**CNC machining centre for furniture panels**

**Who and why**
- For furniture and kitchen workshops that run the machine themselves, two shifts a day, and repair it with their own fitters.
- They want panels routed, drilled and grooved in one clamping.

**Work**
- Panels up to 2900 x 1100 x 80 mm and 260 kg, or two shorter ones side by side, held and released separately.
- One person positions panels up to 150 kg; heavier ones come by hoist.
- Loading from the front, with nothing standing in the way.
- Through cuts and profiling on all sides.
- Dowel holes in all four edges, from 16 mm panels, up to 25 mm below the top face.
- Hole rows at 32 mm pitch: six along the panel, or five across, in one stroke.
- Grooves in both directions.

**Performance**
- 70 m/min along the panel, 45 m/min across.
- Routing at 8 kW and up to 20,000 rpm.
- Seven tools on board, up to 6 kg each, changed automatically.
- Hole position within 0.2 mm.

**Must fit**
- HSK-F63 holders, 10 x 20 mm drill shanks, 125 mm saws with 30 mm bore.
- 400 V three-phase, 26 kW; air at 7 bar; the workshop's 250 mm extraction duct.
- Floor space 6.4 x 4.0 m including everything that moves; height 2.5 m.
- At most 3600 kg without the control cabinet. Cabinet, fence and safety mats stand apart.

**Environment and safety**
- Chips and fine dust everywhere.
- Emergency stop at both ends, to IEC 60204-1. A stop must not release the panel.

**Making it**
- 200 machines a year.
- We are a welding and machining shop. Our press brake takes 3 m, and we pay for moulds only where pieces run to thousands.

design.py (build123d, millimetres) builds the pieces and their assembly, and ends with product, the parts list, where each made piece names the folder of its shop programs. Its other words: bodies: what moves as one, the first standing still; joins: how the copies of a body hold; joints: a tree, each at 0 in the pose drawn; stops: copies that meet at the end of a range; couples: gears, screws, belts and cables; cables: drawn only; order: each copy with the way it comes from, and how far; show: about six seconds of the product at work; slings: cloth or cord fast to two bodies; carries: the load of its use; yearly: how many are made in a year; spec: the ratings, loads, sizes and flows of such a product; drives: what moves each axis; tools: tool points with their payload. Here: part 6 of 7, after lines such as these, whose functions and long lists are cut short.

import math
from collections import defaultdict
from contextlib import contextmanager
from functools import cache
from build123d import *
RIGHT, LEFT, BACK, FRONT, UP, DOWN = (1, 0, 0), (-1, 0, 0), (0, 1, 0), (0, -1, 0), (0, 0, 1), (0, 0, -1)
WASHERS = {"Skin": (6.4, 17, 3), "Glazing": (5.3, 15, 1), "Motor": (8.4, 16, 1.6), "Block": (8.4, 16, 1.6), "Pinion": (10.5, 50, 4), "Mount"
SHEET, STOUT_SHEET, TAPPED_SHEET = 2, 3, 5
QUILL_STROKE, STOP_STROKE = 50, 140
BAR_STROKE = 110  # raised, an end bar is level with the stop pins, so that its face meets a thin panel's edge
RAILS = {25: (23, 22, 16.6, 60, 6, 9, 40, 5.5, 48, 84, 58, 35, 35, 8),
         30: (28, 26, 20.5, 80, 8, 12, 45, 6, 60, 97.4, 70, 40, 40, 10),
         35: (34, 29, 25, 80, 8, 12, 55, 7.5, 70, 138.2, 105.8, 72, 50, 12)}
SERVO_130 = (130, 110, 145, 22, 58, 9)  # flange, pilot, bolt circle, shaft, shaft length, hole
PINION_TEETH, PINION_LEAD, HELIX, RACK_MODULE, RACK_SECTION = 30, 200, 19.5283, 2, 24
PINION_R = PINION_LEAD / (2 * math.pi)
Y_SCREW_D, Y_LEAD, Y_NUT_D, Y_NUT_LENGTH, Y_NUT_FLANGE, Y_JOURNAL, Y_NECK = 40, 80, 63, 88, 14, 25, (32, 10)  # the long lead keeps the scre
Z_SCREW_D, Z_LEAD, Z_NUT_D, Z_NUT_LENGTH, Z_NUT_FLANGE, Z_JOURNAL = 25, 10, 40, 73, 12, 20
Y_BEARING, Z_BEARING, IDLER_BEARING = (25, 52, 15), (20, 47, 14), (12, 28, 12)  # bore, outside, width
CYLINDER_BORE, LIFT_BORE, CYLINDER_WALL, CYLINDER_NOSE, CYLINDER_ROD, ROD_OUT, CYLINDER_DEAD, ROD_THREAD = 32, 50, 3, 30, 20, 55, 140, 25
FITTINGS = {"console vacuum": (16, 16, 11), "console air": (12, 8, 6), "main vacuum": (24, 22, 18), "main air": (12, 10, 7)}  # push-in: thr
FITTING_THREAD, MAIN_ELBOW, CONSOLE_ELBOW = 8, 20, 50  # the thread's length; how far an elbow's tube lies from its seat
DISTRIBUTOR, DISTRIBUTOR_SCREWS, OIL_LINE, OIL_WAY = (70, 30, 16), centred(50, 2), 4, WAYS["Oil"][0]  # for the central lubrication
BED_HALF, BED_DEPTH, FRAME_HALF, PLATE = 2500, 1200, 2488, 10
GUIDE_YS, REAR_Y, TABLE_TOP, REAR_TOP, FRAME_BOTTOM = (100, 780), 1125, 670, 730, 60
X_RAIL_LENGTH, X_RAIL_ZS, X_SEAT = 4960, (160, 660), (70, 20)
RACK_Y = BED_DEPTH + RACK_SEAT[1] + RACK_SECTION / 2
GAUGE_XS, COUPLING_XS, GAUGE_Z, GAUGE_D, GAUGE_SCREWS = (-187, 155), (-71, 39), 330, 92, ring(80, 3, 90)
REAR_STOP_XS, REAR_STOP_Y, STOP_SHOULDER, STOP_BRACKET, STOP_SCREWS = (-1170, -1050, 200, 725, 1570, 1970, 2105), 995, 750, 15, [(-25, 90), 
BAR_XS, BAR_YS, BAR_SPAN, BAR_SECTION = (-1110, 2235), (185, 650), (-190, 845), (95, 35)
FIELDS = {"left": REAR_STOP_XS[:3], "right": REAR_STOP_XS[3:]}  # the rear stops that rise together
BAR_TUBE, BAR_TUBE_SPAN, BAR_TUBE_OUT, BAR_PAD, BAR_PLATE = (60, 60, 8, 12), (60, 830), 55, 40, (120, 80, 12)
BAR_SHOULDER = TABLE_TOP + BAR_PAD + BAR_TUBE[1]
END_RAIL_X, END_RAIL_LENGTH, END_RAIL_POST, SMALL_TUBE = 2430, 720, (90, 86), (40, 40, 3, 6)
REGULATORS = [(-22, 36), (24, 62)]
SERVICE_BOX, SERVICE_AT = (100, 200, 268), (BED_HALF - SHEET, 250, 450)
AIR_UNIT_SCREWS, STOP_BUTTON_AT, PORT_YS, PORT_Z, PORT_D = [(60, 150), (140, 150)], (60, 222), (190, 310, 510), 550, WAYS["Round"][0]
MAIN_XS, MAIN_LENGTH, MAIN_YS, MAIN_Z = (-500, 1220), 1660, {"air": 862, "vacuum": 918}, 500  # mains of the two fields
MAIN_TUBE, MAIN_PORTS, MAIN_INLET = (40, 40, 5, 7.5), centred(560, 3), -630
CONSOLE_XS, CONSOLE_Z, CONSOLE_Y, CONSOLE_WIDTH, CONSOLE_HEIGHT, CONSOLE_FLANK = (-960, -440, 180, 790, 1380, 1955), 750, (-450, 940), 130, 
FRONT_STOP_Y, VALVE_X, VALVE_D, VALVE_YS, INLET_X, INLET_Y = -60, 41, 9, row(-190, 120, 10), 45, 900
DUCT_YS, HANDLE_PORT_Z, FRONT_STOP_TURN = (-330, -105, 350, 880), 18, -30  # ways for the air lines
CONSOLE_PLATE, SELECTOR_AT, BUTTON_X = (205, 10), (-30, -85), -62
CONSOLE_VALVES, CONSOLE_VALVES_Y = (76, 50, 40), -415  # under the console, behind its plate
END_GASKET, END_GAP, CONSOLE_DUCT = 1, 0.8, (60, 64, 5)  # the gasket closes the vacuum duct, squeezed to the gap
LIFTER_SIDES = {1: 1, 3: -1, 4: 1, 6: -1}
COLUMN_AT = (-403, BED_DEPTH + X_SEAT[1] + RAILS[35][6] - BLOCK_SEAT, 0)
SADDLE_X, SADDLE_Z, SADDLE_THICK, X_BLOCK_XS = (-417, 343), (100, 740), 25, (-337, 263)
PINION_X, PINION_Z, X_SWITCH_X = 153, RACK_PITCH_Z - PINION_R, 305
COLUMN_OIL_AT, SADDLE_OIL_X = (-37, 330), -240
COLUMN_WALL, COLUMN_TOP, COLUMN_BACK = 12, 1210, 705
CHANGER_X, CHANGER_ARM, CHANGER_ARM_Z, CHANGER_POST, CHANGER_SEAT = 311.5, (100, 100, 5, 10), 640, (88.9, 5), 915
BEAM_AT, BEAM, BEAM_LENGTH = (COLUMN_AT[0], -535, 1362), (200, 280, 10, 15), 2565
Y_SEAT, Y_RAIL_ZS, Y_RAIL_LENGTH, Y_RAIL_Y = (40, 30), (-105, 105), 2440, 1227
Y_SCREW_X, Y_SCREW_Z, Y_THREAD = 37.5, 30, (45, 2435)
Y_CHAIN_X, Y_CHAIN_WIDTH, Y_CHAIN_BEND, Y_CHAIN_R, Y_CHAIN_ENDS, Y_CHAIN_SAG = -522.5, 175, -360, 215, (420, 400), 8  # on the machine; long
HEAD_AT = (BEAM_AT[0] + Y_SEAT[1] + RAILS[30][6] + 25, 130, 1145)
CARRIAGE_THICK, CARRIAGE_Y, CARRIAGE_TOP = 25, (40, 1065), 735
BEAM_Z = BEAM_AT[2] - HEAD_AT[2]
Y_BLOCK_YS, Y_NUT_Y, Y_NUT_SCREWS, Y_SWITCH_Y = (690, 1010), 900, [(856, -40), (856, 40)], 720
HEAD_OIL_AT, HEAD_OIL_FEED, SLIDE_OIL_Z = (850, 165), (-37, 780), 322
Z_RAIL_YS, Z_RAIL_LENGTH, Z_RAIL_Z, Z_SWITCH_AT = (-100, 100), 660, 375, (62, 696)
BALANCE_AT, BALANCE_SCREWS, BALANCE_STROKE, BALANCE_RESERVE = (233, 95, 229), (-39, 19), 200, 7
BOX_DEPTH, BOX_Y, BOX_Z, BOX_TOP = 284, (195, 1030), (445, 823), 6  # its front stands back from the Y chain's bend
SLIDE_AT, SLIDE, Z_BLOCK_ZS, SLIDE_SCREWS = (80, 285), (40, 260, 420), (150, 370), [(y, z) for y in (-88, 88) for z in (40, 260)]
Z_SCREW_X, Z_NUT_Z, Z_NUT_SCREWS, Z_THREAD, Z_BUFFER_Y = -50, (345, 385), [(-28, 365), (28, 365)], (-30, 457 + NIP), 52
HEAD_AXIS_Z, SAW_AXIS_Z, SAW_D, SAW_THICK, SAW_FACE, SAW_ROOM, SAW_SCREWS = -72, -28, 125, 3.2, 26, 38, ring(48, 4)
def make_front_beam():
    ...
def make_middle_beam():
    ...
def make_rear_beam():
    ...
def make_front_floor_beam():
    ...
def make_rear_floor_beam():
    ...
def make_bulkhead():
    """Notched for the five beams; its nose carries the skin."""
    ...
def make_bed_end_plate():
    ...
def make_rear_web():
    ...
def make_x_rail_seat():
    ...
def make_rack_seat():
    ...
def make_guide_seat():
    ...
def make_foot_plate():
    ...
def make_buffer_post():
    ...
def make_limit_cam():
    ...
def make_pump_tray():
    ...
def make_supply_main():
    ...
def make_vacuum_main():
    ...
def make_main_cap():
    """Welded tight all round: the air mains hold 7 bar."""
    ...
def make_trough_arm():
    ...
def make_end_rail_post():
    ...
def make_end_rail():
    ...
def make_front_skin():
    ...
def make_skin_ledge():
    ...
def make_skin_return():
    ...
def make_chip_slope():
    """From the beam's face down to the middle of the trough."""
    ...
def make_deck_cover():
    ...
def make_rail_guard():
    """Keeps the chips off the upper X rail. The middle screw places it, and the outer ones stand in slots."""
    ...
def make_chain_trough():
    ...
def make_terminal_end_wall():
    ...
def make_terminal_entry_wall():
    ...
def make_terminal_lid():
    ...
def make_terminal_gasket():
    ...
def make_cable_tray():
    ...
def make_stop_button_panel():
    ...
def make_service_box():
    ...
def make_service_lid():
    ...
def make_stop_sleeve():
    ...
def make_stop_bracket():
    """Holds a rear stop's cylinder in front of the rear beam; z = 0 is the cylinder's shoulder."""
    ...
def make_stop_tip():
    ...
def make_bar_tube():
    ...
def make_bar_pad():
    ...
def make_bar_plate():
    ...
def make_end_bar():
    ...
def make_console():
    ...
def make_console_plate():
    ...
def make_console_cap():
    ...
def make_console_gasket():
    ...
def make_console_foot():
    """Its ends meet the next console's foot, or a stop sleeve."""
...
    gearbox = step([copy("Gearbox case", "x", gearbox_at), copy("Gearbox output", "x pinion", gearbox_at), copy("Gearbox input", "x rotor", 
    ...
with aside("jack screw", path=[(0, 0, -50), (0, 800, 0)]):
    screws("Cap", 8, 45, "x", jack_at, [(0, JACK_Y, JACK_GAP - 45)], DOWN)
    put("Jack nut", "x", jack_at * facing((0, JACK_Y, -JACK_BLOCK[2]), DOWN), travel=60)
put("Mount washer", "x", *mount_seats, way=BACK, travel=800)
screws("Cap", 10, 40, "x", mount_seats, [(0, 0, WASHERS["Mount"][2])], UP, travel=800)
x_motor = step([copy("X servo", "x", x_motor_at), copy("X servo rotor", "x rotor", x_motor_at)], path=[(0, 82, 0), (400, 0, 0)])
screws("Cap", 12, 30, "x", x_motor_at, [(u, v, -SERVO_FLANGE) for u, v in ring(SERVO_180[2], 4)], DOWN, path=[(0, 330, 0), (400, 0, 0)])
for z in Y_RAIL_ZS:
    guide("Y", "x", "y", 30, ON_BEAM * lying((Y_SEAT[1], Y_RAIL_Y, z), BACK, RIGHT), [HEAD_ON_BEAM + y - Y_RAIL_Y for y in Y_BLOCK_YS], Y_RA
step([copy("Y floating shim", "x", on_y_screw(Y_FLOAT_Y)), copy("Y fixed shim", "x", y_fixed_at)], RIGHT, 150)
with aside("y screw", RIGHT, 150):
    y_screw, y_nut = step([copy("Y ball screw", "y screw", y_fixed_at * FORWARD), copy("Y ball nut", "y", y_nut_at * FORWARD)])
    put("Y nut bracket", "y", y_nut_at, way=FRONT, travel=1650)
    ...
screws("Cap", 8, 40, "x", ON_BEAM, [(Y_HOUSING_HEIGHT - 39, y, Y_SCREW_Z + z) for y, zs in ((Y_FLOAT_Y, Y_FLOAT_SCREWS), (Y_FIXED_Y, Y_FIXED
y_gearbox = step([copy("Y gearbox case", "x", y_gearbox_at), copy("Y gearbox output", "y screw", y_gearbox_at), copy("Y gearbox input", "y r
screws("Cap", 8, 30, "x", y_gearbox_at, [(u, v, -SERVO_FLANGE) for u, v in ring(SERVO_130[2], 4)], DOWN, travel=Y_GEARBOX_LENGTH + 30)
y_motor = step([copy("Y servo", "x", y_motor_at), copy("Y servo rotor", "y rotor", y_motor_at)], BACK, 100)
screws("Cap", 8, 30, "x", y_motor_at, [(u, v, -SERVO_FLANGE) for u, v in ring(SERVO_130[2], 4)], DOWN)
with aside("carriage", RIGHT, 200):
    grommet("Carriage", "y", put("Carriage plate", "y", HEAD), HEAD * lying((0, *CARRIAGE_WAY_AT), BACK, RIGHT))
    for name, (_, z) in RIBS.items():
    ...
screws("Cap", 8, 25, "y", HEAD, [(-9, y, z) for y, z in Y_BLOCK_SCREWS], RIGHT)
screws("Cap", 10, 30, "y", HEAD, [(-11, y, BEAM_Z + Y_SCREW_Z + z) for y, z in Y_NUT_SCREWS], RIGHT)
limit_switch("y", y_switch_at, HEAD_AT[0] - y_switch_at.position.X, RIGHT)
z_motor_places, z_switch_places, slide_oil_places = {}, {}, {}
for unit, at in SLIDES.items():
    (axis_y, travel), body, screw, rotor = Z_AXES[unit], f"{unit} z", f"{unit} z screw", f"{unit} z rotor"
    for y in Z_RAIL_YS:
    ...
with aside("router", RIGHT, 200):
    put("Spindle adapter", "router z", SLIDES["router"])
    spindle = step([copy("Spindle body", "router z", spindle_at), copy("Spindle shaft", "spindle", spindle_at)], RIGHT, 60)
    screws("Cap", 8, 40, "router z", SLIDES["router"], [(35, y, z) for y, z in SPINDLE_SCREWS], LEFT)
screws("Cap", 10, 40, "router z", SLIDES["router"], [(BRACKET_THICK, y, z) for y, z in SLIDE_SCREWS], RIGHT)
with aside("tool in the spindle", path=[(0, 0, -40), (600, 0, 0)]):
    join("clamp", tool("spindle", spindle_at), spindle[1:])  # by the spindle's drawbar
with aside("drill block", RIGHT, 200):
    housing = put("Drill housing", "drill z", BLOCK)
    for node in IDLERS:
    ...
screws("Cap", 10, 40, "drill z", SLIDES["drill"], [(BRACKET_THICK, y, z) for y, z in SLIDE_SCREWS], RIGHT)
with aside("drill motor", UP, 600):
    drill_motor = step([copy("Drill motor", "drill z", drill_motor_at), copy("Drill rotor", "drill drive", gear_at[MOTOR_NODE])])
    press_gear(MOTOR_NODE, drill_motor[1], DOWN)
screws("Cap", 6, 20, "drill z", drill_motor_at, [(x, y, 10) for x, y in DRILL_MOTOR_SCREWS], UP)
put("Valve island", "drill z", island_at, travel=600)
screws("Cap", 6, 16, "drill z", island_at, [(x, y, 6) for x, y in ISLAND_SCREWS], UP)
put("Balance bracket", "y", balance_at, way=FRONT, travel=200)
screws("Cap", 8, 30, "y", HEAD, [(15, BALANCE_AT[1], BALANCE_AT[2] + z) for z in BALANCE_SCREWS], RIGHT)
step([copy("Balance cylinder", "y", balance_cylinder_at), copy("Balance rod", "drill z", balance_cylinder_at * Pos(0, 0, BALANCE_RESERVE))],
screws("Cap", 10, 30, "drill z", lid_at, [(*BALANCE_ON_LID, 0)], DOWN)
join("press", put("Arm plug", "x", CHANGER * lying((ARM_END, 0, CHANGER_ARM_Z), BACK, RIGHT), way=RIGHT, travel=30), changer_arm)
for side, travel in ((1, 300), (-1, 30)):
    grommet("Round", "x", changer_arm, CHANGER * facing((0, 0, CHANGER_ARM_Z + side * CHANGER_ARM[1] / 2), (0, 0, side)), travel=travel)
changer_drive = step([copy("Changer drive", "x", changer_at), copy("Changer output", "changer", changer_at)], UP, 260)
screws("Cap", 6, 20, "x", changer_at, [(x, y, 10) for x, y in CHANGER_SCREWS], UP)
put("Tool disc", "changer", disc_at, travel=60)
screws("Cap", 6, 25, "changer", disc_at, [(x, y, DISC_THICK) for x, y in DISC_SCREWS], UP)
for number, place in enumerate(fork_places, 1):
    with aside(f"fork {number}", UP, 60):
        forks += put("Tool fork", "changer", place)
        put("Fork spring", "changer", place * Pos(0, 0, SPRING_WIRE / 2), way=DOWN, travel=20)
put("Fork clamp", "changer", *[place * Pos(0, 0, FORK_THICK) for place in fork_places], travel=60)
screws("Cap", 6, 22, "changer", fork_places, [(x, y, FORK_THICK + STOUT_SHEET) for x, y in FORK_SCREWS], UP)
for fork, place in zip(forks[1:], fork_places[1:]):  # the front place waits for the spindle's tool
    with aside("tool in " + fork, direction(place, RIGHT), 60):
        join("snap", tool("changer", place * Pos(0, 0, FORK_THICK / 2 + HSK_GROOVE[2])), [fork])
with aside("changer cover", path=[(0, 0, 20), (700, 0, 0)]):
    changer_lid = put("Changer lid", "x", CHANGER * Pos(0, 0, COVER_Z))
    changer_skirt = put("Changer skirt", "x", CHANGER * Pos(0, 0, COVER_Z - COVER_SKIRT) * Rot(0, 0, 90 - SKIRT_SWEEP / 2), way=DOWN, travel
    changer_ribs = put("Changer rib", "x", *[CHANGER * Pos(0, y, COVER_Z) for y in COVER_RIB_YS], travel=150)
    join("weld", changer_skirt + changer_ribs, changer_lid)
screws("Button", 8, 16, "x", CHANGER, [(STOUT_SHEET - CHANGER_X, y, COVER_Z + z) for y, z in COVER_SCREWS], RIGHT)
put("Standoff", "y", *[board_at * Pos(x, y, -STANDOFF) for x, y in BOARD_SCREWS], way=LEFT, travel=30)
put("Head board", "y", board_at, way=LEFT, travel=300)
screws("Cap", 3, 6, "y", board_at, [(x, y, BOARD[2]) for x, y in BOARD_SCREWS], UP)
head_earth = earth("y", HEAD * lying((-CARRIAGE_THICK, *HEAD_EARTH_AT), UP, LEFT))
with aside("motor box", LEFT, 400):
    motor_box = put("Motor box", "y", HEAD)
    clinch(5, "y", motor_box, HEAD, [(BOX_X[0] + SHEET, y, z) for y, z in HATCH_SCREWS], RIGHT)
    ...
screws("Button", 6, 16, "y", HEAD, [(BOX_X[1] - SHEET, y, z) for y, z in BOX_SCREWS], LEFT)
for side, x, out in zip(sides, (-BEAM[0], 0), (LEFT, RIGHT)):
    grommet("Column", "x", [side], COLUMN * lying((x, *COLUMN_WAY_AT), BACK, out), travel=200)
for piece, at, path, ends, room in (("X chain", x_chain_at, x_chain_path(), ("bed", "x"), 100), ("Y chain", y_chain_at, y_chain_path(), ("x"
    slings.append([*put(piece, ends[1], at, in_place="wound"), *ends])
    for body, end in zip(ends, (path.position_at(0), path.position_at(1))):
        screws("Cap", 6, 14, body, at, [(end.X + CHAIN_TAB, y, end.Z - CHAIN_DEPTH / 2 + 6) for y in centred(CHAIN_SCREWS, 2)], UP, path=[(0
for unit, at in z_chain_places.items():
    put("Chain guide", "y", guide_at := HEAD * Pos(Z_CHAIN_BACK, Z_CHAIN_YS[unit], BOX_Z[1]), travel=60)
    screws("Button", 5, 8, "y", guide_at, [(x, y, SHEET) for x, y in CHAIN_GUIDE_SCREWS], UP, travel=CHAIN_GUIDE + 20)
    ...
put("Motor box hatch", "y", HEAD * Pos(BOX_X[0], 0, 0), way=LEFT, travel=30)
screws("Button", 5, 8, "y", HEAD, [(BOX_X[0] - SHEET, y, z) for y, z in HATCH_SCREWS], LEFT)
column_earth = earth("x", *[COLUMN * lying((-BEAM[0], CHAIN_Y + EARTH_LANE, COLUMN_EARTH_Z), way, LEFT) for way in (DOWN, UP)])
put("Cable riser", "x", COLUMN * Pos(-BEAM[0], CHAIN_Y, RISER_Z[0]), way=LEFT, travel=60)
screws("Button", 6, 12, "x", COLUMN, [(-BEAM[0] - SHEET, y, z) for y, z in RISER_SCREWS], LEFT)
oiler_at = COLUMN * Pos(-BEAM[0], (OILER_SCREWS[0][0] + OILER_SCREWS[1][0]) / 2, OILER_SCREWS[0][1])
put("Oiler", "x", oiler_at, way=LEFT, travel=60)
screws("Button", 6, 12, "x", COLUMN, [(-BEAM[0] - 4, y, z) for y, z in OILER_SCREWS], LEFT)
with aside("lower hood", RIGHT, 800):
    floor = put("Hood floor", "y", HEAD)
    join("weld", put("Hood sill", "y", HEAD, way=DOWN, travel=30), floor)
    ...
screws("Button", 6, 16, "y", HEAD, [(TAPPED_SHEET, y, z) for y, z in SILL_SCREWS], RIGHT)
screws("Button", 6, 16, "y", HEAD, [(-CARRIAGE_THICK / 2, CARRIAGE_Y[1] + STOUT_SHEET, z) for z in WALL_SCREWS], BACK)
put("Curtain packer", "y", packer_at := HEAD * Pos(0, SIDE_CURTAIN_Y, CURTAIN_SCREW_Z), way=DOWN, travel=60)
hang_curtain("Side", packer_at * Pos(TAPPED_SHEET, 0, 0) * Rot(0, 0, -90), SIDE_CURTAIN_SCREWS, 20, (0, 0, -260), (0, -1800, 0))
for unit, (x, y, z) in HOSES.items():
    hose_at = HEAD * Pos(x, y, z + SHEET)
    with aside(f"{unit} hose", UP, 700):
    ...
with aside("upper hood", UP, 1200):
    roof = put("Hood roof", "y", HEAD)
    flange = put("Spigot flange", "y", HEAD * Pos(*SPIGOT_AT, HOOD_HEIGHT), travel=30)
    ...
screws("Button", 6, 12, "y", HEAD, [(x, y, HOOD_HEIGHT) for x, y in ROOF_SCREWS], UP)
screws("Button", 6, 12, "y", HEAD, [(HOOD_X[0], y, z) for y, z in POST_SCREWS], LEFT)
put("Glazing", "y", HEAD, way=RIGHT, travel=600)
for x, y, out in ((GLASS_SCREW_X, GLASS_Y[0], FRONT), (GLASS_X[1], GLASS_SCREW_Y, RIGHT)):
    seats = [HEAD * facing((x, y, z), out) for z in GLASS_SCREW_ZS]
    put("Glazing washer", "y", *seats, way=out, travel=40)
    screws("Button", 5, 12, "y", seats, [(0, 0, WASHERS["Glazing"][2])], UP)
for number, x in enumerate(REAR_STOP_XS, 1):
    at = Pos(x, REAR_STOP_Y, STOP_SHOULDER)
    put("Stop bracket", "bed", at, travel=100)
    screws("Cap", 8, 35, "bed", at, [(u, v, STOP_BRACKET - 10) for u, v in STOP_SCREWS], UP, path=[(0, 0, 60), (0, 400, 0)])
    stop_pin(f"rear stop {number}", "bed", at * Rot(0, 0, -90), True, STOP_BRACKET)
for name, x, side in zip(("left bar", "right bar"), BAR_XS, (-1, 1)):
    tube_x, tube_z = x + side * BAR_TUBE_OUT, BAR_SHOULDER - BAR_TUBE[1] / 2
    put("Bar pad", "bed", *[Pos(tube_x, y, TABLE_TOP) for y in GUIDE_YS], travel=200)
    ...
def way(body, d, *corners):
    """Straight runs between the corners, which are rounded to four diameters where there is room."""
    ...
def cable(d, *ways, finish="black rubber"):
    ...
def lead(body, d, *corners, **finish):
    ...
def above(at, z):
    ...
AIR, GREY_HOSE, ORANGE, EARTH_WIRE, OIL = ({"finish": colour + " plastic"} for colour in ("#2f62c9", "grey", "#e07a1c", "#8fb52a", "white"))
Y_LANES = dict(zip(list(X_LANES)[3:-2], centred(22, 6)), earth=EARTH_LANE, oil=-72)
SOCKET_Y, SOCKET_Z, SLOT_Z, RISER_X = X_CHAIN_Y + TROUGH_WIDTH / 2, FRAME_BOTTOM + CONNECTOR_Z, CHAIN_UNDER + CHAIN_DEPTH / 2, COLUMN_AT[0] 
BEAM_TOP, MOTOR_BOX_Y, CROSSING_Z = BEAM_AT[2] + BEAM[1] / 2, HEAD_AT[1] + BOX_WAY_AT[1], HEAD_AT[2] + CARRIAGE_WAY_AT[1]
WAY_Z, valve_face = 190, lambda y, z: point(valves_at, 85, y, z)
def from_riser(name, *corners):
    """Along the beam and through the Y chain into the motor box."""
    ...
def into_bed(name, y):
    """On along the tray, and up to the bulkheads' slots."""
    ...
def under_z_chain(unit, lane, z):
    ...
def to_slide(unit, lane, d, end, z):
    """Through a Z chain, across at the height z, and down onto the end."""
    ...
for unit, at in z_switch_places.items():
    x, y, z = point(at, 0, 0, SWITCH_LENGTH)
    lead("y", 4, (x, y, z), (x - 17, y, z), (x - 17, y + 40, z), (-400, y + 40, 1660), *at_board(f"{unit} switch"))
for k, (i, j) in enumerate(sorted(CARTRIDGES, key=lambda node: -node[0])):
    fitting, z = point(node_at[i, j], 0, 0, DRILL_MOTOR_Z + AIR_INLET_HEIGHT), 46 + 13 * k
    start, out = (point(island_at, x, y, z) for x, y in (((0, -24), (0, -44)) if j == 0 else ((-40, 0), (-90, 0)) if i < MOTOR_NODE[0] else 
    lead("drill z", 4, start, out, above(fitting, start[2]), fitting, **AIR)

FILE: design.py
# ---- Oil: the hand pump feeds four metering distributors, and they every rail block, every ball nut and the pinion


def oil(body, frame, *corners):
    lead(body, OIL_LINE, *[point(frame, *corner) for corner in corners], **OIL)


def outlet(frame, place, along, across):
    """A point on a distributor's side, in the frame; along and across are shares of its half length and half width."""
    return point(frame.inverse() * place, along * DISTRIBUTOR[0] / 2, across * DISTRIBUTOR[1] / 2, DISTRIBUTOR[2] / 2)


oil_y, oil_z = outlet(COLUMN, column_oil_at, 0, 0)[1:]
pump_out = point(COLUMN.inverse() * oiler_at, -37, 0, 0)
oil("x", COLUMN, pump_out, (SADDLE_OIL_X, pump_out[1], oil_z), (SADDLE_OIL_X, -22, oil_z), (SADDLE_OIL_X + 100, oil_y, oil_z), outlet(COLUMN, column_oil_at, -1, 0))
for x, side in zip(X_BLOCK_XS, (-1, 1)):
    for z, up in zip(X_RAIL_ZS, (-1, 1)):
        start = outlet(COLUMN, column_oil_at, 0.4 * side, up)
        oil("x", COLUMN, start, above(start, z), (x - side * RAILS[35][9] / 2, oil_y, z))
drip_x, drip_y = PINION_X - 135, RACK_Y - COLUMN_AT[1]
oil("x", COLUMN, outlet(COLUMN, column_oil_at, 1, 0), (drip_x, oil_y, oil_z), (drip_x, drip_y, PINION_Z), (PINION_X - PINION_R - 2 * RACK_MODULE, drip_y, PINION_Z))
oil_tee, feed = point(oiler_at, -37, 0, -60), point(HEAD, *HEAD_OIL_FEED, HEAD_OIL_AT[1])
cable(OIL_LINE, way("x", OIL_LINE, oil_tee, (RISER_X + 12, 1660, oil_tee[2]), (RISER_X + 12, 1660, BEAM_TOP)),
      from_riser("oil", (-500, 700, 1625), above(feed, 1625), feed, outlet(BED, head_oil_at, -1, 0)), **OIL)
(oil_x, _, oil_z), y_nut_z = outlet(HEAD, head_oil_at, 0, 0), BEAM_Z + Y_SCREW_Z
for y, side, riser in zip(Y_BLOCK_YS, (-1, 1), (-50, 85)):
    end, start = y - side * RAILS[30][9] / 2, outlet(HEAD, head_oil_at, 0.4 * side, 1)
    oil("y", HEAD, start, above(start, BEAM_Z + Y_RAIL_ZS[0]), (oil_x, end, BEAM_Z + Y_RAIL_ZS[0]))
    start = outlet(HEAD, head_oil_at, side, -0.6)
    oil("y", HEAD, start, *[(oil_x, HEAD_OIL_AT[0] + riser, z) for z in (start[2], BEAM_Z + Y_RAIL_ZS[1])], (oil_x, end, BEAM_Z + Y_RAIL_ZS[1]))
start, flange = outlet(HEAD, head_oil_at, 1, 0.6), (BEAM_AT[0] + Y_SCREW_X - HEAD_AT[0], Y_NUT_Y + Y_NUT_FLANGE / 2)
oil("y", HEAD, start, (oil_x, flange[1], start[2]), (*flange, start[2]), (*flange, y_nut_z - 46.5))
for unit, at in SLIDES.items():
    body, place, inner = f"{unit} z", slide_oil_places[unit], -SLIDE[0] - 9
    inlet = outlet(BED, place, math.copysign(0.5, Z_CHAIN_YS[unit] - Z_AXES[unit][0]), 1)
    tee = (Y_CHAIN_X + Y_LANES["oil"], MOTOR_BOX_Y, 1720 if unit == "drill" else 1700)
    cable(OIL_LINE, way("y", OIL_LINE, tee, *under_z_chain(unit, -36, tee[2])), to_slide(unit, -36, OIL_LINE, inlet, inlet[2] + 17), **OIL)
    for y, side in zip(Z_RAIL_YS, (-1, 1)):
        for z, up in zip(Z_BLOCK_ZS, (-1, 1)):
            start, beside, end = outlet(at, place, side, -0.4 * up), side * (SLIDE[1] / 2 + 16 - 4 * up), z - up * RAILS[25][9] / 2
            oil(body, at, start, (start[0], beside, start[2]), (inner, beside, end - 35 * up), (inner, y, end - 35 * up), (inner, y, end))
    start, over = outlet(at, place, 0, 1), SLIDE[2] + 16
    oil(body, at, start, above(start, over), (Z_SCREW_X + 20, 0, over), (Z_SCREW_X + 20, 0, Z_NUT_Z[1] + Z_NUT_FLANGE))

# ---- The bed: these come along the tray under the rear beam, and run through the bulkheads


def from_service(end, x, y, way_y):
    """In through the end plate, and down beside the chip slopes."""
    return end, (x, y, end[2]), (x, y, PORT_Z), (FRAME_HALF - 45, y, PORT_Z), (FRAME_HALF - 45, y, WAY_Z), (2300, way_y, WAY_Z)


pump_box = point(pump_at, -190, 0, 310)
lead("bed", 13, *into_bed("pump", 664), (-1450, 664, WAY_Z), (-1450, 664, 560), above(pump_box, 560), pump_box)
lead("bed", 10, *into_bed("valves", 685), (-1400, 685, WAY_Z), (-1500, 800, 370), point(valves_at, 40, 0, 240), point(valves_at, 40, 0, 180))
lead("bed", 6, *from_service(point(right_stop_at, 0, 0, -44), BED_HALF + 28, PORT_YS[1], 730), *into_bed("right stop", 730)[::-1])
left_stop = point(left_stop_at, 0, 0, -44)
lead("bed", 6, *into_bed("left stop", 255), (left_stop[0] + 45, 255, WAY_Z), (left_stop[0] + 45, *left_stop[1:]), left_stop)
air_out = point(SERVICE, SERVICE_BOX[0] + 26, 148, 116)
lead("bed", 10, air_out, *from_service(air_out, air_out[0], PORT_YS[2], 712)[2:], (-1500, 712, WAY_Z), (-1780, 890, 185), valve_face(-30, 55), **AIR)
pump_inlet, valve_inlet = point(pump_at, *PUMP_INLET), point(valves_at, 0, -40, 70)
lead("bed", 32, pump_inlet, above(pump_inlet, 600), (pump_inlet[0], 680, 600), (valve_inlet[0], 680, valve_inlet[2]), valve_inlet, **GREY_HOSE)
for x, z, side, gauge_x, coupling_x in zip(MAIN_XS, (95, 35), (1, -1), GAUGE_XS, COUPLING_XS):
    for medium, port, finish in (("vacuum", valve_face(-2, z), GREY_HOSE), ("air", valve_face(-30, z), AIR)):
        end = (x + MAIN_INLET, MAIN_YS[medium], MAIN_Z - MAIN_TUBE[1] / 2 - fitting_reach("main " + medium))
        lead("bed", FITTINGS["main " + medium][1], port, (-1700, *port[1:]), (-1400, end[1], port[2]), above(end, port[2]), end, **finish)
    port, y, z = valve_face(-32, z + 20 * side), 300 + 24 * side, WAY_Z + 24 * side
    lead("bed", 6, port, (-1750, *port[1:]), (-1340, 800, z), (-1340, y, z), (gauge_x, y, z), (gauge_x, 180, GAUGE_Z), (gauge_x, 46, GAUGE_Z), **GREY_HOSE)
    lead("bed", 8, (gauge_x, 46, GAUGE_Z), (gauge_x, 110, GAUGE_Z), (coupling_x, 110, GAUGE_Z), (coupling_x, 24, GAUGE_Z), **GREY_HOSE)

# Each field's rear stops, and each end bar, have a valve of their own: one line raises, one lowers, and one lead joins the reed switches in series
LINES = ((16, 6, AIR), (26, 6, AIR), (36, 4, {}))  # y on the valve block, diameter, finish
for (field, stop_xs), port_z, riser_x in zip(FIELDS.items(), (110, 55), (-1430, 480)):
    runs = [(REAR_STOP_Y - PORT_OUT - 3, STOP_SHOULDER + cylinder_port(STOP_STROKE, end)[2] + 3 * end) for end in (0, 1)] + [(REAR_STOP_Y - reed_at(STOP_STROKE)[0], STOP_SHOULDER + reed_at(STOP_STROKE)[2])]
    for k, ((port_y, d, finish), run) in enumerate(zip(LINES, runs)):
        port, x = valve_face(port_y, port_z), riser_x + 30 * k
        lead("bed", d, port, (x, *port[1:]), (x, run[0], 330), (x, *run), (stop_xs[0], *run), **finish)
        for x, following in zip(stop_xs, stop_xs[1:]):
            lead("bed", d, (x, *run), (following, *run), **finish)
CONDUIT = [("bed", (BED_HALF - 30, PORT_YS[0], PORT_Z), RIGHT), ("bed", (BED_HALF, PORT_YS[0], PORT_Z), RIGHT), ("bed", (BED_HALF + 45, PORT_YS[0], PORT_Z + 50), UP),
           ("bed", (BED_HALF + 20, 185, 680), (-0.6, -0.1, 0.8)), ("bed", (END_RAIL_X + 40, GUIDE_YS[0] + 75, 712), LEFT)]  # takes both lines up to the right bar's regulators
cable(22, CONDUIT)
for k, (port_y, d, finish) in enumerate(LINES):
    out, _, z = cylinder_port(BAR_STROKE, k) if k < 2 else reed_at(BAR_STROKE)
    z += BAR_SHOULDER
    left, right, lane = valve_face(port_y, 20), valve_face(port_y, 70), 8 * k - 4
    if k < 2:
        regulator = (END_RAIL_X + REGULATORS[k][0], GUIDE_YS[0] + 29, TABLE_TOP + REGULATORS[k][1])
        to_conduit = way("bed", d, right, (2400 + lane, *right[1:]), (2400 + lane, PORT_YS[0] + lane, 290), (2440 + lane, PORT_YS[0] + lane, 330), (2440 + lane, PORT_YS[0] + lane, PORT_Z),
                         (BED_HALF - 30, PORT_YS[0] + lane, PORT_Z))
        cable(d, to_conduit, [(body, (x, y + lane, height), heading) for body, (x, y, height), heading in CONDUIT[1:]], [("bed", regulator, FRONT)], **finish)
        from_right = (regulator, (regulator[0], 220, 690))
    else:
        from_right = (right, (2440, *right[1:]), (2440, 420, 300), (2440, 420, z))
    for x, source in zip(BAR_XS, ((left, (-1500, *left[1:]), (-1330 + lane, 560, 400), (-1330 + lane, 560, 560)), from_right)):
        front = BAR_YS[0] + out
        lead("bed", d, (x, front, z), (x, BAR_YS[1] - out, z), **finish)
        lead("bed", d, *source, (x + math.copysign(15, x), 400, min(z, 660)), (x, front + 80, z), (x, front, z), **finish)


# ---- Consoles: vacuum, air and the valves' lead come from the bed in loops that roll as a console slides, and run on inside the profile

def in_duct(at, start, end, x, z):
    """From over one hole in a console's underside to over another."""
    run_in = math.copysign(45, end[1] - start[1])
    return [point(at, *corner, z) for corner in (start, (x, start[1] + run_in), (x, end[1] - run_in), end)]


def down_to_valves(at, u, v):
    """Those that lie further back in the hole go down further."""
    z = -20 - 1.25 * v
    return point(at, u, DUCT_YS[0] + v, z), point(at, u, CONSOLE_VALVES_Y + CONSOLE_VALVES[1] / 2, z)


def to_valves(at, start, x, z, u, v):
    return point(at, *start, -10), *in_duct(at, start, (u, DUCT_YS[0] + v), x, z), *down_to_valves(at, u, v)

def rolling_loop(body, start, end):
    """A U that opens toward +x; its bend moves half as far as the console, and stays left of both ends."""
    low, high = console_travels[body]
    x, r = min(start[0] - high / 2, end[0] + low / 2) - 20, (end[2] - start[2]) / 2
    return [("bed", start, LEFT), ("bed", (x, *start[1:]), LEFT), ("bed", (x - r, (start[1] + end[1]) / 2, start[2] + r), UP), (body, (x, *end[1:]), RIGHT)]


LOOP_ZS = MAIN_Z + MAIN_TUBE[1] / 2 + MAIN_ELBOW, CONSOLE_Z - CONSOLE_ELBOW
port_xs, trunk = [x + port for x in MAIN_XS for port in MAIN_PORTS], (sum(MAIN_YS.values()) / 2, MAIN_Z)
lead("bed", 8, point(valves_at, -40, 0, 180), point(valves_at, -40, 0, 260), (-1500, *trunk), (port_xs[-1] + 30, *trunk))  # 24 V and bus, between the mains
for (number, at), port_x in zip(CONSOLES.items(), port_xs):
    body, x = f"console {number}", at.position.X
    start, end = (port_x - fitting_reach("console vacuum"), MAIN_YS["vacuum"], LOOP_ZS[0]), (x + INLET_X - fitting_reach("console vacuum"), INLET_Y, LOOP_ZS[1])
    cable(FITTINGS["console vacuum"][1], rolling_loop(body, start, end), [(body, end, RIGHT)], **GREY_HOSE)
    d, mouth = FITTINGS["console air"][1], (0, DUCT_YS[-1] - 6)
    start, end = (port_x - fitting_reach("console air"), MAIN_YS["air"], LOOP_ZS[0]), (x - 40, mouth[1], LOOP_ZS[1])
    cable(d, rolling_loop(body, start, end), way(body, d, end, point(at, *mouth, -CONSOLE_ELBOW), *to_valves(at, mouth, -20, 32, 0, 0)[1:]))
    mouth = (0, DUCT_YS[-1] + 5)
    start, end = (port_x - 20, trunk[0], LOOP_ZS[0]), (x - 40, mouth[1], LOOP_ZS[1])
    cable(6, way("bed", 6, (port_x + 30, *trunk), (port_x + 30, *start[1:]), start)[:-1], rolling_loop(body, start, end),
          way(body, 6, end, point(at, *mouth, -CONSOLE_ELBOW), *to_valves(at, mouth, -21, 48, 0, 8)[1:]))
    selector = lambda y, z: point(at, SELECTOR_AT[0], y, z)
    lead(body, 4, selector(CONSOLE_Y[0] + 23, SELECTOR_AT[1]), selector(CONSOLE_VALVES_Y + 15, SELECTOR_AT[1]), selector(CONSOLE_VALVES_Y + 15, -CONSOLE_VALVES[2]))
    cylinder = at * Pos(0, FRONT_STOP_Y, 0) * Rot(0, 0, FRONT_STOP_TURN)
    bows = (body, point(at, 26, DUCT_YS[1] + 8, -35), direction(cylinder, (1, 0.6, 0))), (body, point(cylinder, 58, 0, -215), DOWN)
    for end, bow in enumerate(bows):
        hose = to_valves(at, (7 - 7 * end, DUCT_YS[1] - 5 * end), 7 - 14 * end, 32, 9 - 18 * end, 0)[::-1]
        cable(6, way(body, 6, *hose), [bow, (body, point(cylinder, *cylinder_port(STOP_STROKE, end)), direction(cylinder, LEFT))])
    cable(4, way(body, 4, *to_valves(at, (-7, DUCT_YS[1]), -14, 22, -8, -8)[::-1]),
          [(body, point(at, -18, FRONT_STOP_Y - 32, -150), (0.1, 0.05, -1)), (body, point(cylinder, 8, -27, -250), direction(cylinder, RIGHT)),
           (body, point(cylinder, *reed_at(STOP_STROKE)), UP)])
    handle = lambda u: point(at, u, CONSOLE_Y[0] - END_GAP - CONSOLE_PLATE[1] - 24, HANDLE_PORT_Z)
    lead(body, 4, handle(-2.5), point(at, 0, DUCT_YS[0] - 8, HANDLE_PORT_Z), *down_to_valves(at, 0, -8))
    first, second = (0, DUCT_YS[2] - 8), (9, DUCT_YS[-1] - 3)  # the line from the handle opens both guide clamps
    lead(body, 4, handle(2.5), point(at, 2.5, DUCT_YS[0] - 40, HANDLE_PORT_Z), *in_duct(at, (0, DUCT_YS[0]), first, 22, HANDLE_PORT_Z)[1:], point(at, *first, -25), point(at, 0, GUIDE_YS[0] + 30, -25))
    lead(body, 4, point(at, 22, first[1] - 80, HANDLE_PORT_Z), *in_duct(at, first, second, 22, HANDLE_PORT_Z)[2:], point(at, *second, -25), point(at, second[0], GUIDE_YS[1] + 30, -25))
    if number in LIFTER_SIDES:
        for k, (u, v, w) in enumerate([cylinder_port(STOP_STROKE, end, LIFT_BORE) for end in (0, 1)] + [reed_at(STOP_STROKE, LIFT_BORE)]):
            d, mouth, hole = ((6, (-7, DUCT_YS[2]), (-8, 8)), (6, (7, DUCT_YS[2]), (8, 8)), (4, (0, DUCT_YS[2] + 8), (8, -8)))[k]
            lead(body, d, point(lift_cylinders[number], u, v, w), point(lift_cylinders[number], u + 35, v, w), point(at, *mouth, -70), *to_valves(at, mouth, 20, 36 + 10 * k, *hole)[1:])

if __name__ == "__main__":
    assembly = Compound(children=[
        *[at * make_front_floor_beam() for at in places["Front floor beam"]],  # Front floor beam
        *[at * make_rear_floor_beam() for at in places["Rear floor beam"]],  # Rear floor beam
        *[at * make_pump_tray() for at in places["Pump tray"]],  # Pump tray
        *[at * make_nut(10, 17, 8) for at in places["Weld nut"]],  # Weld nut
        *[at * make_bulkhead() for at in places["Bulkhead"]],  # Bulkhead
        *[at * make_front_beam() for at in places["Front beam"]],  # Front beam
        *[at * make_middle_beam() for at in places["Middle beam"]],  # Middle beam
        *[at * make_rear_beam() for at in places["Rear beam"]],  # Rear beam
        *[at * make_rear_web() for at in places["Rear web"]],  # Rear web
        *[at * make_bed_end_plate() for at in places["Bed end plate"]],  # Bed end plate
        *[at * make_guide_seat() for at in places["Guide seat"]],  # Guide seat
        *[at * make_x_rail_seat() for at in places["X rail seat"]],  # X rail seat
        *[at * make_rack_seat() for at in places["Rack seat"]],  # Rack seat
        *[at * make_buffer_post() for at in places["Buffer post"]],  # Buffer post
        *[at * make_limit_cam() for at in places["Limit cam"]],  # Limit cam
        *[at * make_supply_main() for at in places["Supply main"]],  # Supply main
        *[at * make_vacuum_main() for at in places["Vacuum main"]],  # Vacuum main
        *[at * make_main_cap() for at in places["Main cap"]],  # Main cap
        *[at * make_end_rail_post() for at in places["End rail post"]],  # End rail post
        *[at * make_end_rail() for at in places["End rail"]],  # End rail
        *[at * make_foot_plate() for at in places["Foot plate"]],  # Foot plate
        *[at * make_trough_arm() for at in places["Trough arm"]],  # Trough arm
        *[at * make_cable_tray() for at in places["Cable tray"]],  # Cable tray
        *[at * make_levelling_foot() for at in places["Levelling foot"]],  # Levelling foot
        *[at * make_nut(16, 24, 14.8) for at in places["Foot nut"]],  # Foot nut
        *[at * make_vacuum_pump() for at in places["Vacuum pump"]],  # Vacuum pump
        *[at * make_vacuum_valves() for at in places["Vacuum valves"]],  # Vacuum valves
        *[at * make_fitting("console air", MAIN_ELBOW) for at in places["Air fitting"]],  # Air fitting
        *[at * make_fitting("main air") for at in places["Air feed fitting"]],  # Air feed fitting
        *[at * make_fitting("console vacuum", MAIN_ELBOW) for at in places["Hose fitting"]],  # Hose fitting
        *[at * make_fitting("main vacuum") for at in places["Vacuum feed fitting"]],  # Vacuum feed fitting
        *[at * make_tube_plug(SMALL_TUBE) for at in places["Small tube plug"]],  # Small tube plug
        *[at * make_grommet("Round", PLATE) for at in places["Round grommet"]],  # Round grommet
        *[at * make_chip_slope() for at in places["Chip slope"]],  # Chip slope
        *[at * make_deck_cover() for at in places["Deck cover"]],  # Deck cover
        *[at * make_front_skin() for at in places["Front skin"]],  # Front skin
        *[at * make_skin_ledge() for at in places["Skin ledge"]],  # Skin ledge
        *[at * make_skin_return() for at in places["Skin return"]],  # Skin return
        *[at * make_gauge_case() for at in places["Gauge case"]],  # Gauge case
        *[at * make_gauge_dial() for at in places["Gauge dial"]],  # Gauge dial
        *[at * make_nut(4, 7, 3.2) for at in places["Gauge nut"]],  # Gauge nut
        *[at * make_hose_coupling() for at in places["Hose coupling"]],  # Hose coupling
        *[at * make_nut(16, 24, 8) for at in places["Coupling nut"]],  # Coupling nut
        *[at * make_ring(*WASHERS["Skin"]) for at in places["Skin washer"]],  # Skin washer
        *[at * make_service_box() for at in places["Service box"]],  # Service box
        *[at * make_service_lid() for at in places["Service lid"]],  # Service lid
        *[at * make_air_unit() for at in places["Air unit"]],  # Air unit
        *[at * make_nut(5, 8, 4.7) for at in places["Air unit nut"]],  # Air unit nut
        *[at * make_ring(22.4, 60, 1) for at in places["Stop button plate"]],  # Stop button plate
        *[at * make_stop_button() for at in places["Stop button"]],  # Stop button
        *[at * make_ring(22, 30, 6) for at in places["Stop button nut"]],  # Stop button nut
        *[at * make_stop_button_panel() for at in places["Stop button panel"]],  # Stop button panel
        *[at * make_air_knob() for at in places["Regulator"]],  # Regulator
        *[at * make_chain_trough() for at in places["Chain trough"]],  # Chain trough
        *[at * make_terminal_end_wall() for at in places["Terminal end wall"]],  # Terminal end wall
        *[at * make_terminal_entry_wall() for at in places["Terminal entry wall"]],  # Terminal entry wall
        *[at * make_terminal_grommet() for at in places["Terminal grommet"]],  # Terminal grommet
        *[at * make_trough_grommet() for at in places["Trough grommet"]],  # Trough grommet
        *[at * make_clinch_nut(6) for at in places["Clinch nut M6"]],  # Clinch nut M6
        *[at * make_clinch_nut(4) for at in places["Clinch nut M4"]],  # Clinch nut M4
        *[at * make_earth_lug() for at in places["Earth lug"]],  # Earth lug
        *[at * make_ring(*WASHERS["Earth"]) for at in places["Earth washer"]],  # Earth washer
        *[at * make_base_connector() for at in places["Base connector"]],  # Base connector
        *[at * make_terminal_gasket() for at in places["Terminal gasket"]],  # Terminal gasket
        *[at * make_terminal_lid() for at in places["Terminal lid"]],  # Terminal lid
        *[at * make_x_rail() for at in places["X rail"]],  # X rail
        *[at * make_rail_block(35) for at in places["X block"]],  # X block
        *[at * make_rack() for at in places["Rack"]],  # Rack
        *[at * make_rail_guard() for at in places["Rail guard"]],  # Rail guard
        *[at * make_rubber_buffer() for at in places["Rubber buffer"]],  # Rubber buffer
        *[at * make_console_guide() for at in places["Console guide"]],  # Console guide
        *[at * make_console() for at in places["Console"]],  # Console
        *[at * make_pod_valve() for at in places["Pod valve"]],  # Pod valve
        *[at * make_fitting("console vacuum", CONSOLE_ELBOW) for at in places["Console elbow"]],  # Console elbow
        *[at * make_console_valves() for at in places["Console valves"]],  # Console valves
        *[at * make_grommet("Console", 10) for at in places["Console grommet"]],  # Console grommet
        *[at * make_console_foot() for at in places["Console foot"]],  # Console foot
        *[at * make_ball_bush() for at in places["Ball bush"]],  # Ball bush
        *[at * make_guide_clamp() for at in places["Guide clamp"]],  # Guide clamp
        *[at * make_console_gasket() for at in places["Console gasket"]],  # Console gasket
        *[at * make_console_cap() for at in places["Console cap"]],  # Console cap
        *[at * make_console_plate() for at in places["Console plate"]],  # Console plate
        *[at * make_console_handle() for at in places["Console handle"]],  # Console handle
        *[at * make_release_button() for at in places["Release button"]],  # Release button
        *[at * make_air_knob() for at in places["Stop selector"]],  # Stop selector
        *[at * make_air_cylinder(STOP_STROKE) for at in places["Stop cylinder"]],  # Stop cylinder
        *[at * make_piston_rod(STOP_STROKE) for at in places["Stop cylinder rod"]],  # Stop cylinder rod
        *[at * make_reed_switch() for at in places["Stop reed switch"]],  # Stop reed switch
        *[at * make_stop_tip() for at in places["Stop tip"]],  # Stop tip
        *[at * make_right_lift_bracket() for at in places["Right lift bracket"]],  # Right lift bracket
        *[at * make_air_cylinder(STOP_STROKE, LIFT_BORE) for at in places["Lift cylinder"]],  # Lift cylinder
        *[at * make_piston_rod(STOP_STROKE, LIFT_BORE) for at in places["Lift cylinder rod"]],  # Lift cylinder rod
        *[at * make_reed_switch(LIFT_BORE) for at in places["Lift reed switch"]],  # Lift reed switch
        *[at * make_nut(CYLINDER_NOSE, 41, 8) for at in places["Nose nut"]],  # Nose nut
        *[at * make_guide_bush() for at in places["Guide bush"]],  # Guide bush
        *[at * make_lifting_rail() for at in places["Lifting rail"]],  # Lifting rail
        *[at * make_guide_washer() for at in places["Guide washer"]],  # Guide washer
        *[at * make_lift_shoe() for at in places["Lift shoe"]],  # Lift shoe
        *[at * make_left_lift_bracket() for at in places["Left lift bracket"]],  # Left lift bracket
        *[at * make_stop_sleeve() for at in places["Stop sleeve"]],  # Stop sleeve
        *[at * make_pod_base() for at in places["Pod base"]],  # Pod base
        *[at * make_pod_magnet() for at in places["Pod magnet"]],  # Pod magnet
        *[at * make_pod_body() for at in places["Pod body"]],  # Pod body
        *[at * make_pod_plate() for at in places["Pod plate"]],  # Pod plate
        *[at * make_touch_valve() for at in places["Touch valve"]],  # Touch valve
        *[at * make_pod_pad() for at in places["Pod pad"]],  # Pod pad
        *[at * make_pod_gasket() for at in places["Pod gasket"]],  # Pod gasket
        *[at * make_saddle() for at in places["Saddle"]],  # Saddle
        *[at * make_column_back() for at in places["Column back"]],  # Column back
        *[at * make_column_front() for at in places["Column front"]],  # Column front
        *[at * make_left_column_side() for at in places["Left column side"]],  # Left column side
        *[at * make_right_column_side() for at in places["Right column side"]],  # Right column side
        *[at * make_column_cap() for at in places["Column cap"]],  # Column cap
        *[at * make_beam() for at in places["Beam"]],  # Beam
        *[at * make_saddle_gusset() for at in places["Saddle gusset"]],  # Saddle gusset
        *[at * make_pinion_guard() for at in places["Pinion guard"]],  # Pinion guard
        *[at * make_jack_block() for at in places["Jack block"]],  # Jack block
        *[at * make_saddle_shoulder() for at in places["Saddle shoulder"]],  # Saddle shoulder
        *[at * make_y_rail_seat() for at in places["Y rail seat"]],  # Y rail seat
        *[at * make_beam_nose() for at in places["Beam nose"]],  # Beam nose
        *[at * make_y_motor_plate() for at in places["Y motor plate"]],  # Y motor plate
        *[at * make_chain_shelf() for at in places["Chain shelf"]],  # Chain shelf
        *[at * make_changer_arm() for at in places["Changer arm"]],  # Changer arm
        *[at * make_changer_post() for at in places["Changer post"]],  # Changer post
        *[at * make_changer_flange() for at in places["Changer flange"]],  # Changer flange
        *[at * make_oil_distributor() for at in places["Oil distributor"]],  # Oil distributor
        *[at * make_ring(*WASHERS["Block"]) for at in places["Block washer"]],  # Block washer
        *[at * make_gearbox_mount() for at in places["Gearbox mount"]],  # Gearbox mount
        *[at * make_gearbox_case() for at in places["Gearbox case"]],  # Gearbox case
        *[at * make_gearbox_output() for at in places["Gearbox output"]],  # Gearbox output
        *[at * make_gearbox_input() for at in places["Gearbox input"]],  # Gearbox input
        *[at * make_pinion() for at in places["Pinion"]],  # Pinion
        *[at * make_ring(*WASHERS["Pinion"]) for at in places["Pinion washer"]],  # Pinion washer
        *[at * make_nut(8, 13, 6.8) for at in places["Jack nut"]],  # Jack nut

        *[at * make_ring(*WASHERS["Mount"]) for at in places["Mount washer"]],  # Mount washer
        *[at * make_servo("X") for at in places["X servo"]],  # X servo
        *[at * make_servo_rotor("X") for at in places["X servo rotor"]],  # X servo rotor
        *[at * make_limit_switch() for at in places["Limit switch"]],  # Limit switch
        *[at * make_nut(12, 18, 6) for at in places["Switch nut"]],  # Switch nut
        *[at * make_y_rail() for at in places["Y rail"]],  # Y rail
        *[at * make_rail_block(30) for at in places["Y block"]],  # Y block
        *[at * make_y_floating_shim() for at in places["Y floating shim"]],  # Y floating shim
        *[at * make_y_fixed_shim() for at in places["Y fixed shim"]],  # Y fixed shim
        *[at * make_y_ball_screw() for at in places["Y ball screw"]],  # Y ball screw
        *[at * make_y_ball_nut() for at in places["Y ball nut"]],  # Y ball nut
        *[at * make_y_nut_bracket() for at in places["Y nut bracket"]],  # Y nut bracket
        *[at * make_y_fixed_housing() for at in places["Y fixed housing"]],  # Y fixed housing
        *[at * make_outer_ring(Y_BEARING) for at in places["Y fixed bearing outer ring"]],  # Y fixed bearing outer ring
        *[at * make_inner_ring(Y_BEARING) for at in places["Y fixed bearing inner ring"]],  # Y fixed bearing inner ring
        *[at * make_y_bearing_cover() for at in places["Y bearing cover"]],  # Y bearing cover
        *[at * make_y_spacer() for at in places["Y spacer"]],  # Y spacer
        *[at * make_lock_nut(Y_JOURNAL, 38, 12) for at in places["Y lock nut"]],  # Y lock nut
        *[at * make_y_coupling() for at in places["Y coupling"]],  # Y coupling
        *[at * make_outer_ring(Y_BEARING) for at in places["Y floating bearing outer ring"]],  # Y floating bearing outer ring
        *[at * make_inner_ring(Y_BEARING) for at in places["Y floating bearing inner ring"]],  # Y floating bearing inner ring
        *[at * make_ring(23.9, 30, 1.2) for at in places["Y circlip"]],  # Y circlip
        *[at * make_y_floating_housing() for at in places["Y floating housing"]],  # Y floating housing
        *[at * make_y_gearbox_case() for at in places["Y gearbox case"]],  # Y gearbox case
        *[at * make_y_gearbox_output() for at in places["Y gearbox output"]],  # Y gearbox output
        *[at * make_y_gearbox_input() for at in places["Y gearbox input"]],  # Y gearbox input
        *[at * make_servo("Y") for at in places["Y servo"]],  # Y servo
        *[at * make_servo_rotor("Y") for at in places["Y servo rotor"]],  # Y servo rotor
        *[at * make_carriage_plate() for at in places["Carriage plate"]],  # Carriage plate
        *[at * make_grommet("Carriage", CARRIAGE_THICK) for at in places["Carriage grommet"]],  # Carriage grommet
        *[at * make_upper_carriage_rib() for at in places["Upper carriage rib"]],  # Upper carriage rib
        *[at * make_lower_carriage_rib() for at in places["Lower carriage rib"]],  # Lower carriage rib
        *[at * make_buffer_lug() for at in places["Buffer lug"]],  # Buffer lug
        *[at * make_z_rail() for at in places["Z rail"]],  # Z rail
        *[at * make_rail_block(25) for at in places["Z block"]],  # Z block
        *[at * make_z_top_plate() for at in places["Z top plate"]],  # Z top plate
        *[at * make_outer_ring(Z_BEARING) for at in places["Z bearing outer ring"]],  # Z bearing outer ring
        *[at * make_inner_ring(Z_BEARING) for at in places["Z bearing inner ring"]],  # Z bearing inner ring
        *[at * make_z_bearing_cover() for at in places["Z bearing cover"]],  # Z bearing cover
        *[at * make_z_ball_screw() for at in places["Z ball screw"]],  # Z ball screw
        *[at * make_z_ball_nut() for at in places["Z ball nut"]],  # Z ball nut
        *[at * make_z_nut_bracket() for at in places["Z nut bracket"]],  # Z nut bracket
        *[at * make_z_spacer() for at in places["Z spacer"]],  # Z spacer
        *[at * make_z_key() for at in places["Z key"]],  # Z key
        *[at * make_pulley(Z_JOURNAL) for at in places["Screw pulley"]],  # Screw pulley
        *[at * make_lock_nut(Z_JOURNAL, 32, 10) for at in places["Z lock nut"]],  # Z lock nut
        *[at * make_servo("Z") for at in places["Z servo"]],  # Z servo
        *[at * make_servo_rotor("Z") for at in places["Z servo rotor"]],  # Z servo rotor
        *[at * make_ring(*WASHERS["Motor"]) for at in places["Motor washer"]],  # Motor washer
        *[at * make_insert_nut() for at in places["Motor nut"]],  # Motor nut
        *[at * make_pulley(SERVO_130[3]) for at in places["Motor pulley"]],  # Motor pulley
        *[at * make_z_belt() for at in places["Z belt"]],  # Z belt
        *[at * make_z_slide() for at in places["Z slide"]],  # Z slide
        *[at * make_chain_arm() for at in places["Chain arm"]],  # Chain arm
        *[at * make_spindle_adapter() for at in places["Spindle adapter"]],  # Spindle adapter
        *[at * make_spindle_body() for at in places["Spindle body"]],  # Spindle body
        *[at * make_spindle_shaft() for at in places["Spindle shaft"]],  # Spindle shaft
        *[at * make_tool_holder() for at in places["Tool holder"]],  # Tool holder
        *[at * make_router_cutter() for at in places["Router cutter"]],  # Router cutter
        *[at * make_drill_housing() for at in places["Drill housing"]],  # Drill housing
        *[at * make_idler_shaft() for at in places["Idler shaft"]],  # Idler shaft
        *[at * make_outer_ring(IDLER_BEARING) for at in places["Idler bearing outer ring"]],  # Idler bearing outer ring
        *[at * make_inner_ring(IDLER_BEARING) for at in places["Idler bearing inner ring"]],  # Idler bearing inner ring
        *[at * make_drill_gear() for at in places["Drill gear"]],  # Drill gear
        *[at * make_cartridge_sleeve(0) for at in places["Horizontal sleeve"]],  # Horizontal sleeve
        *[at * make_cartridge_shaft(HEAD_AXIS_Z + 6.1) for at in places["Horizontal shaft"]],  # Horizontal shaft
        *[at * make_horizontal_head() for at in places["Horizontal head"]],  # Horizontal head
        *[at * make_horizontal_spindle() for at in places["Horizontal spindle"]],  # Horizontal spindle
        *[at * make_drill_bit(1) for at in places["Right drill bit"]],  # Right drill bit
        *[at * make_drill_bit(-1) for at in places["Left drill bit"]],  # Left drill bit
        *[at * make_cartridge_sleeve(0) for at in places["Vertical sleeve"]],  # Vertical sleeve
        *[at * make_cartridge_shaft(10) for at in places["Vertical shaft"]],  # Vertical shaft
        *[at * make_vertical_spindle() for at in places["Vertical spindle"]],  # Vertical spindle
        *[at * make_cartridge_sleeve(SAW_ROOM) for at in places["Saw sleeve"]],  # Saw sleeve
        *[at * make_cartridge_shaft(SAW_AXIS_Z + 6.1) for at in places["Saw shaft"]],  # Saw shaft
        *[at * make_saw_quill() for at in places["Saw quill"]],  # Saw quill
        *[at * make_saw_head() for at in places["Saw head"]],  # Saw head
        *[at * make_saw_arbor() for at in places["Saw arbor"]],  # Saw arbor
        *[at * make_saw_blade() for at in places["Saw blade"]],  # Saw blade
        *[at * make_dowel() for at in places["Dowel pin"]],  # Dowel pin
        *[at * make_drill_lid() for at in places["Drill lid"]],  # Drill lid
        *[at * make_air_inlet() for at in places["Air inlet"]],  # Air inlet
        *[at * make_grease_nipple() for at in places["Grease nipple"]],  # Grease nipple
        *[at * make_drill_bracket() for at in places["Drill bracket"]],  # Drill bracket
        *[at * make_drill_motor() for at in places["Drill motor"]],  # Drill motor
        *[at * make_drill_rotor() for at in places["Drill rotor"]],  # Drill rotor
        *[at * make_valve_island() for at in places["Valve island"]],  # Valve island
        *[at * make_balance_bracket() for at in places["Balance bracket"]],  # Balance bracket
        *[at * make_air_cylinder(BALANCE_STROKE) for at in places["Balance cylinder"]],  # Balance cylinder
        *[at * make_piston_rod(BALANCE_STROKE) for at in places["Balance rod"]],  # Balance rod
        *[at * make_tube_plug(CHANGER_ARM) for at in places["Arm plug"]],  # Arm plug
        *[at * make_changer_drive() for at in places["Changer drive"]],  # Changer drive
        *[at * make_changer_output() for at in places["Changer output"]],  # Changer output
        *[at * make_tool_disc() for at in places["Tool disc"]],  # Tool disc
        *[at * make_tool_fork() for at in places["Tool fork"]],  # Tool fork
        *[at * make_fork_spring() for at in places["Fork spring"]],  # Fork spring
        *[at * make_fork_clamp() for at in places["Fork clamp"]],  # Fork clamp
        *[at * make_changer_lid() for at in places["Changer lid"]],  # Changer lid
        *[at * make_changer_skirt() for at in places["Changer skirt"]],  # Changer skirt
        *[at * make_changer_rib() for at in places["Changer rib"]],  # Changer rib
        *[at * make_standoff() for at in places["Standoff"]],  # Standoff
        *[at * make_head_board() for at in places["Head board"]],  # Head board
        *[at * make_motor_box() for at in places["Motor box"]],  # Motor box
        *[at * make_clinch_nut(5) for at in places["Clinch nut M5"]],  # Clinch nut M5
        *[at * make_motor_box_top() for at in places["Motor box top"]],  # Motor box top
        *[at * make_motor_box_floor() for at in places["Motor box floor"]],  # Motor box floor
        *[at * make_grommet("Box", BOX_TOP) for at in places["Box grommet"]],  # Box grommet
        *[at * make_grommet("Oil", STOUT_SHEET) for at in places["Oil grommet"]],  # Oil grommet
        *[at * make_motor_box_hatch() for at in places["Motor box hatch"]],  # Motor box hatch
        *[at * make_grommet("Column", COLUMN_WALL) for at in places["Column grommet"]],  # Column grommet
        *[at * make_x_chain() for at in places["X chain"]],  # X chain
        *[at * make_y_chain() for at in places["Y chain"]],  # Y chain
        *[at * make_chain_guide() for at in places["Chain guide"]],  # Chain guide
        *[at * make_chain_block() for at in places["Chain block"]],  # Chain block
        *[at * make_z_chain("drill") for at in places["Drill chain"]],  # Drill chain
        *[at * make_z_chain("router") for at in places["Router chain"]],  # Router chain
        *[at * make_cable_riser() for at in places["Cable riser"]],  # Cable riser
        *[at * make_oiler() for at in places["Oiler"]],  # Oiler
        *[at * make_end_curtain() for at in places["End curtain"]],  # End curtain
        *[at * make_end_clamp_strip() for at in places["End clamp strip"]],  # End clamp strip
        *[at * make_hood_floor() for at in places["Hood floor"]],  # Hood floor
        *[at * make_hood_sill() for at in places["Hood sill"]],  # Hood sill
        *[at * make_drill_chute() for at in places["Drill chute"]],  # Drill chute
        *[at * make_drill_chute_back() for at in places["Drill chute back"]],  # Drill chute back
        *[at * make_drill_chute_lid() for at in places["Drill chute lid"]],  # Drill chute lid
        *[at * make_chute_skirt() for at in places["Chute skirt"]],  # Chute skirt
        *[at * make_hose_collar() for at in places["Hose collar"]],  # Hose collar
        *[at * make_router_chute_left() for at in places["Router chute left"]],  # Router chute left
        *[at * make_router_chute_right() for at in places["Router chute right"]],  # Router chute right
        *[at * make_router_chute_side() for at in places["Router chute side"]],  # Router chute side
        *[at * make_router_chute_lid() for at in places["Router chute lid"]],  # Router chute lid
        *[at * make_hood_rear_wall() for at in places["Hood rear wall"]],  # Hood rear wall
        *[at * make_glazing_post() for at in places["Glazing post"]],  # Glazing post
        *[at * make_side_curtain() for at in places["Side curtain"]],  # Side curtain
        *[at * make_side_clamp_strip() for at in places["Side clamp strip"]],  # Side clamp strip
        *[at * make_curtain_packer() for at in places["Curtain packer"]],  # Curtain packer
        *[at * make_dust_hose("drill") for at in places["Drill hose"]],  # Drill hose
        *[at * make_hose_clip() for at in places["Hose clip"]],  # Hose clip
        *[at * make_dust_hose("router") for at in places["Router hose"]],  # Router hose
        *[at * make_hood_roof() for at in places["Hood roof"]],  # Hood roof
        *[at * make_spigot_flange() for at in places["Spigot flange"]],  # Spigot flange
        *[at * make_spigot() for at in places["Spigot"]],  # Spigot
        *[at * make_plenum() for at in places["Plenum"]],  # Plenum
        *[at * make_plenum_end() for at in places["Plenum end"]],  # Plenum end
        *[at * make_hood_front() for at in places["Hood front"]],  # Hood front
        *[at * make_glazing() for at in places["Glazing"]],  # Glazing
        *[at * make_ring(*WASHERS["Glazing"]) for at in places["Glazing washer"]],  # Glazing washer
        *[at * make_stop_bracket() for at in places["Stop bracket"]],  # Stop bracket
        *[at * make_bar_pad() for at in places["Bar pad"]],  # Bar pad
        *[at * make_bar_tube() for at in places["Bar tube"]],  # Bar tube
        *[at * make_tube_plug(BAR_TUBE) for at in places["Large tube plug"]],  # Large tube plug
        *[at * make_bar_plate() for at in places["Bar plate"]],  # Bar plate
        *[at * make_air_cylinder(BAR_STROKE) for at in places["Bar cylinder"]],  # Bar cylinder
        *[at * make_piston_rod(BAR_STROKE) for at in places["Bar cylinder rod"]],  # Bar cylinder rod
        *[at * make_reed_switch() for at in places["Bar reed switch"]],  # Bar reed switch
        *[at * make_end_bar() for at in places["End bar"]],  # End bar
        *[at * make_button_screw(4, 10) for at in places["Button screw M4x10"]],  # Button screw M4x10
        *[at * make_button_screw(5, 8) for at in places["Button screw M5x8"]],  # Button screw M5x8
        *[at * make_button_screw(5, 12) for at in places["Button screw M5x12"]],  # Button screw M5x12
        *[at * make_button_screw(5, 20) for at in places["Button screw M5x20"]],  # Button screw M5x20
        *[at * make_button_screw(6, 10) for at in places["Button screw M6x10"]],  # Button screw M6x10
        *[at * make_button_screw(6, 12) for at in places["Button screw M6x12"]],  # Button screw M6x12
        *[at * make_button_screw(6, 16) for at in places["Button screw M6x16"]],  # Button screw M6x16
        *[at * make_button_screw(6, 20) for at in places["Button screw M6x20"]],  # Button screw M6x20
        *[at * make_button_screw(8, 16) for at in places["Button screw M8x16"]],  # Button screw M8x16
        *[at * make_button_screw(8, 20) for at in places["Button screw M8x20"]],  # Button screw M8x20
        *[at * make_button_screw(10, 25) for at in places["Button screw M10x25"]],  # Button screw M10x25
        *[at * make_button_screw(10, 50) for at in places["Button screw M10x50"]],  # Button screw M10x50
        *[at * make_cap_screw(3, 6) for at in places["Cap screw M3x6"]],  # Cap screw M3x6
        *[at * make_cap_screw(4, 12) for at in places["Cap screw M4x12"]],  # Cap screw M4x12
        *[at * make_cap_screw(5, 14) for at in places["Cap screw M5x14"]],  # Cap screw M5x14
        *[at * make_cap_screw(5, 16) for at in places["Cap screw M5x16"]],  # Cap screw M5x16
        *[at * make_cap_screw(5, 25) for at in places["Cap screw M5x25"]],  # Cap screw M5x25
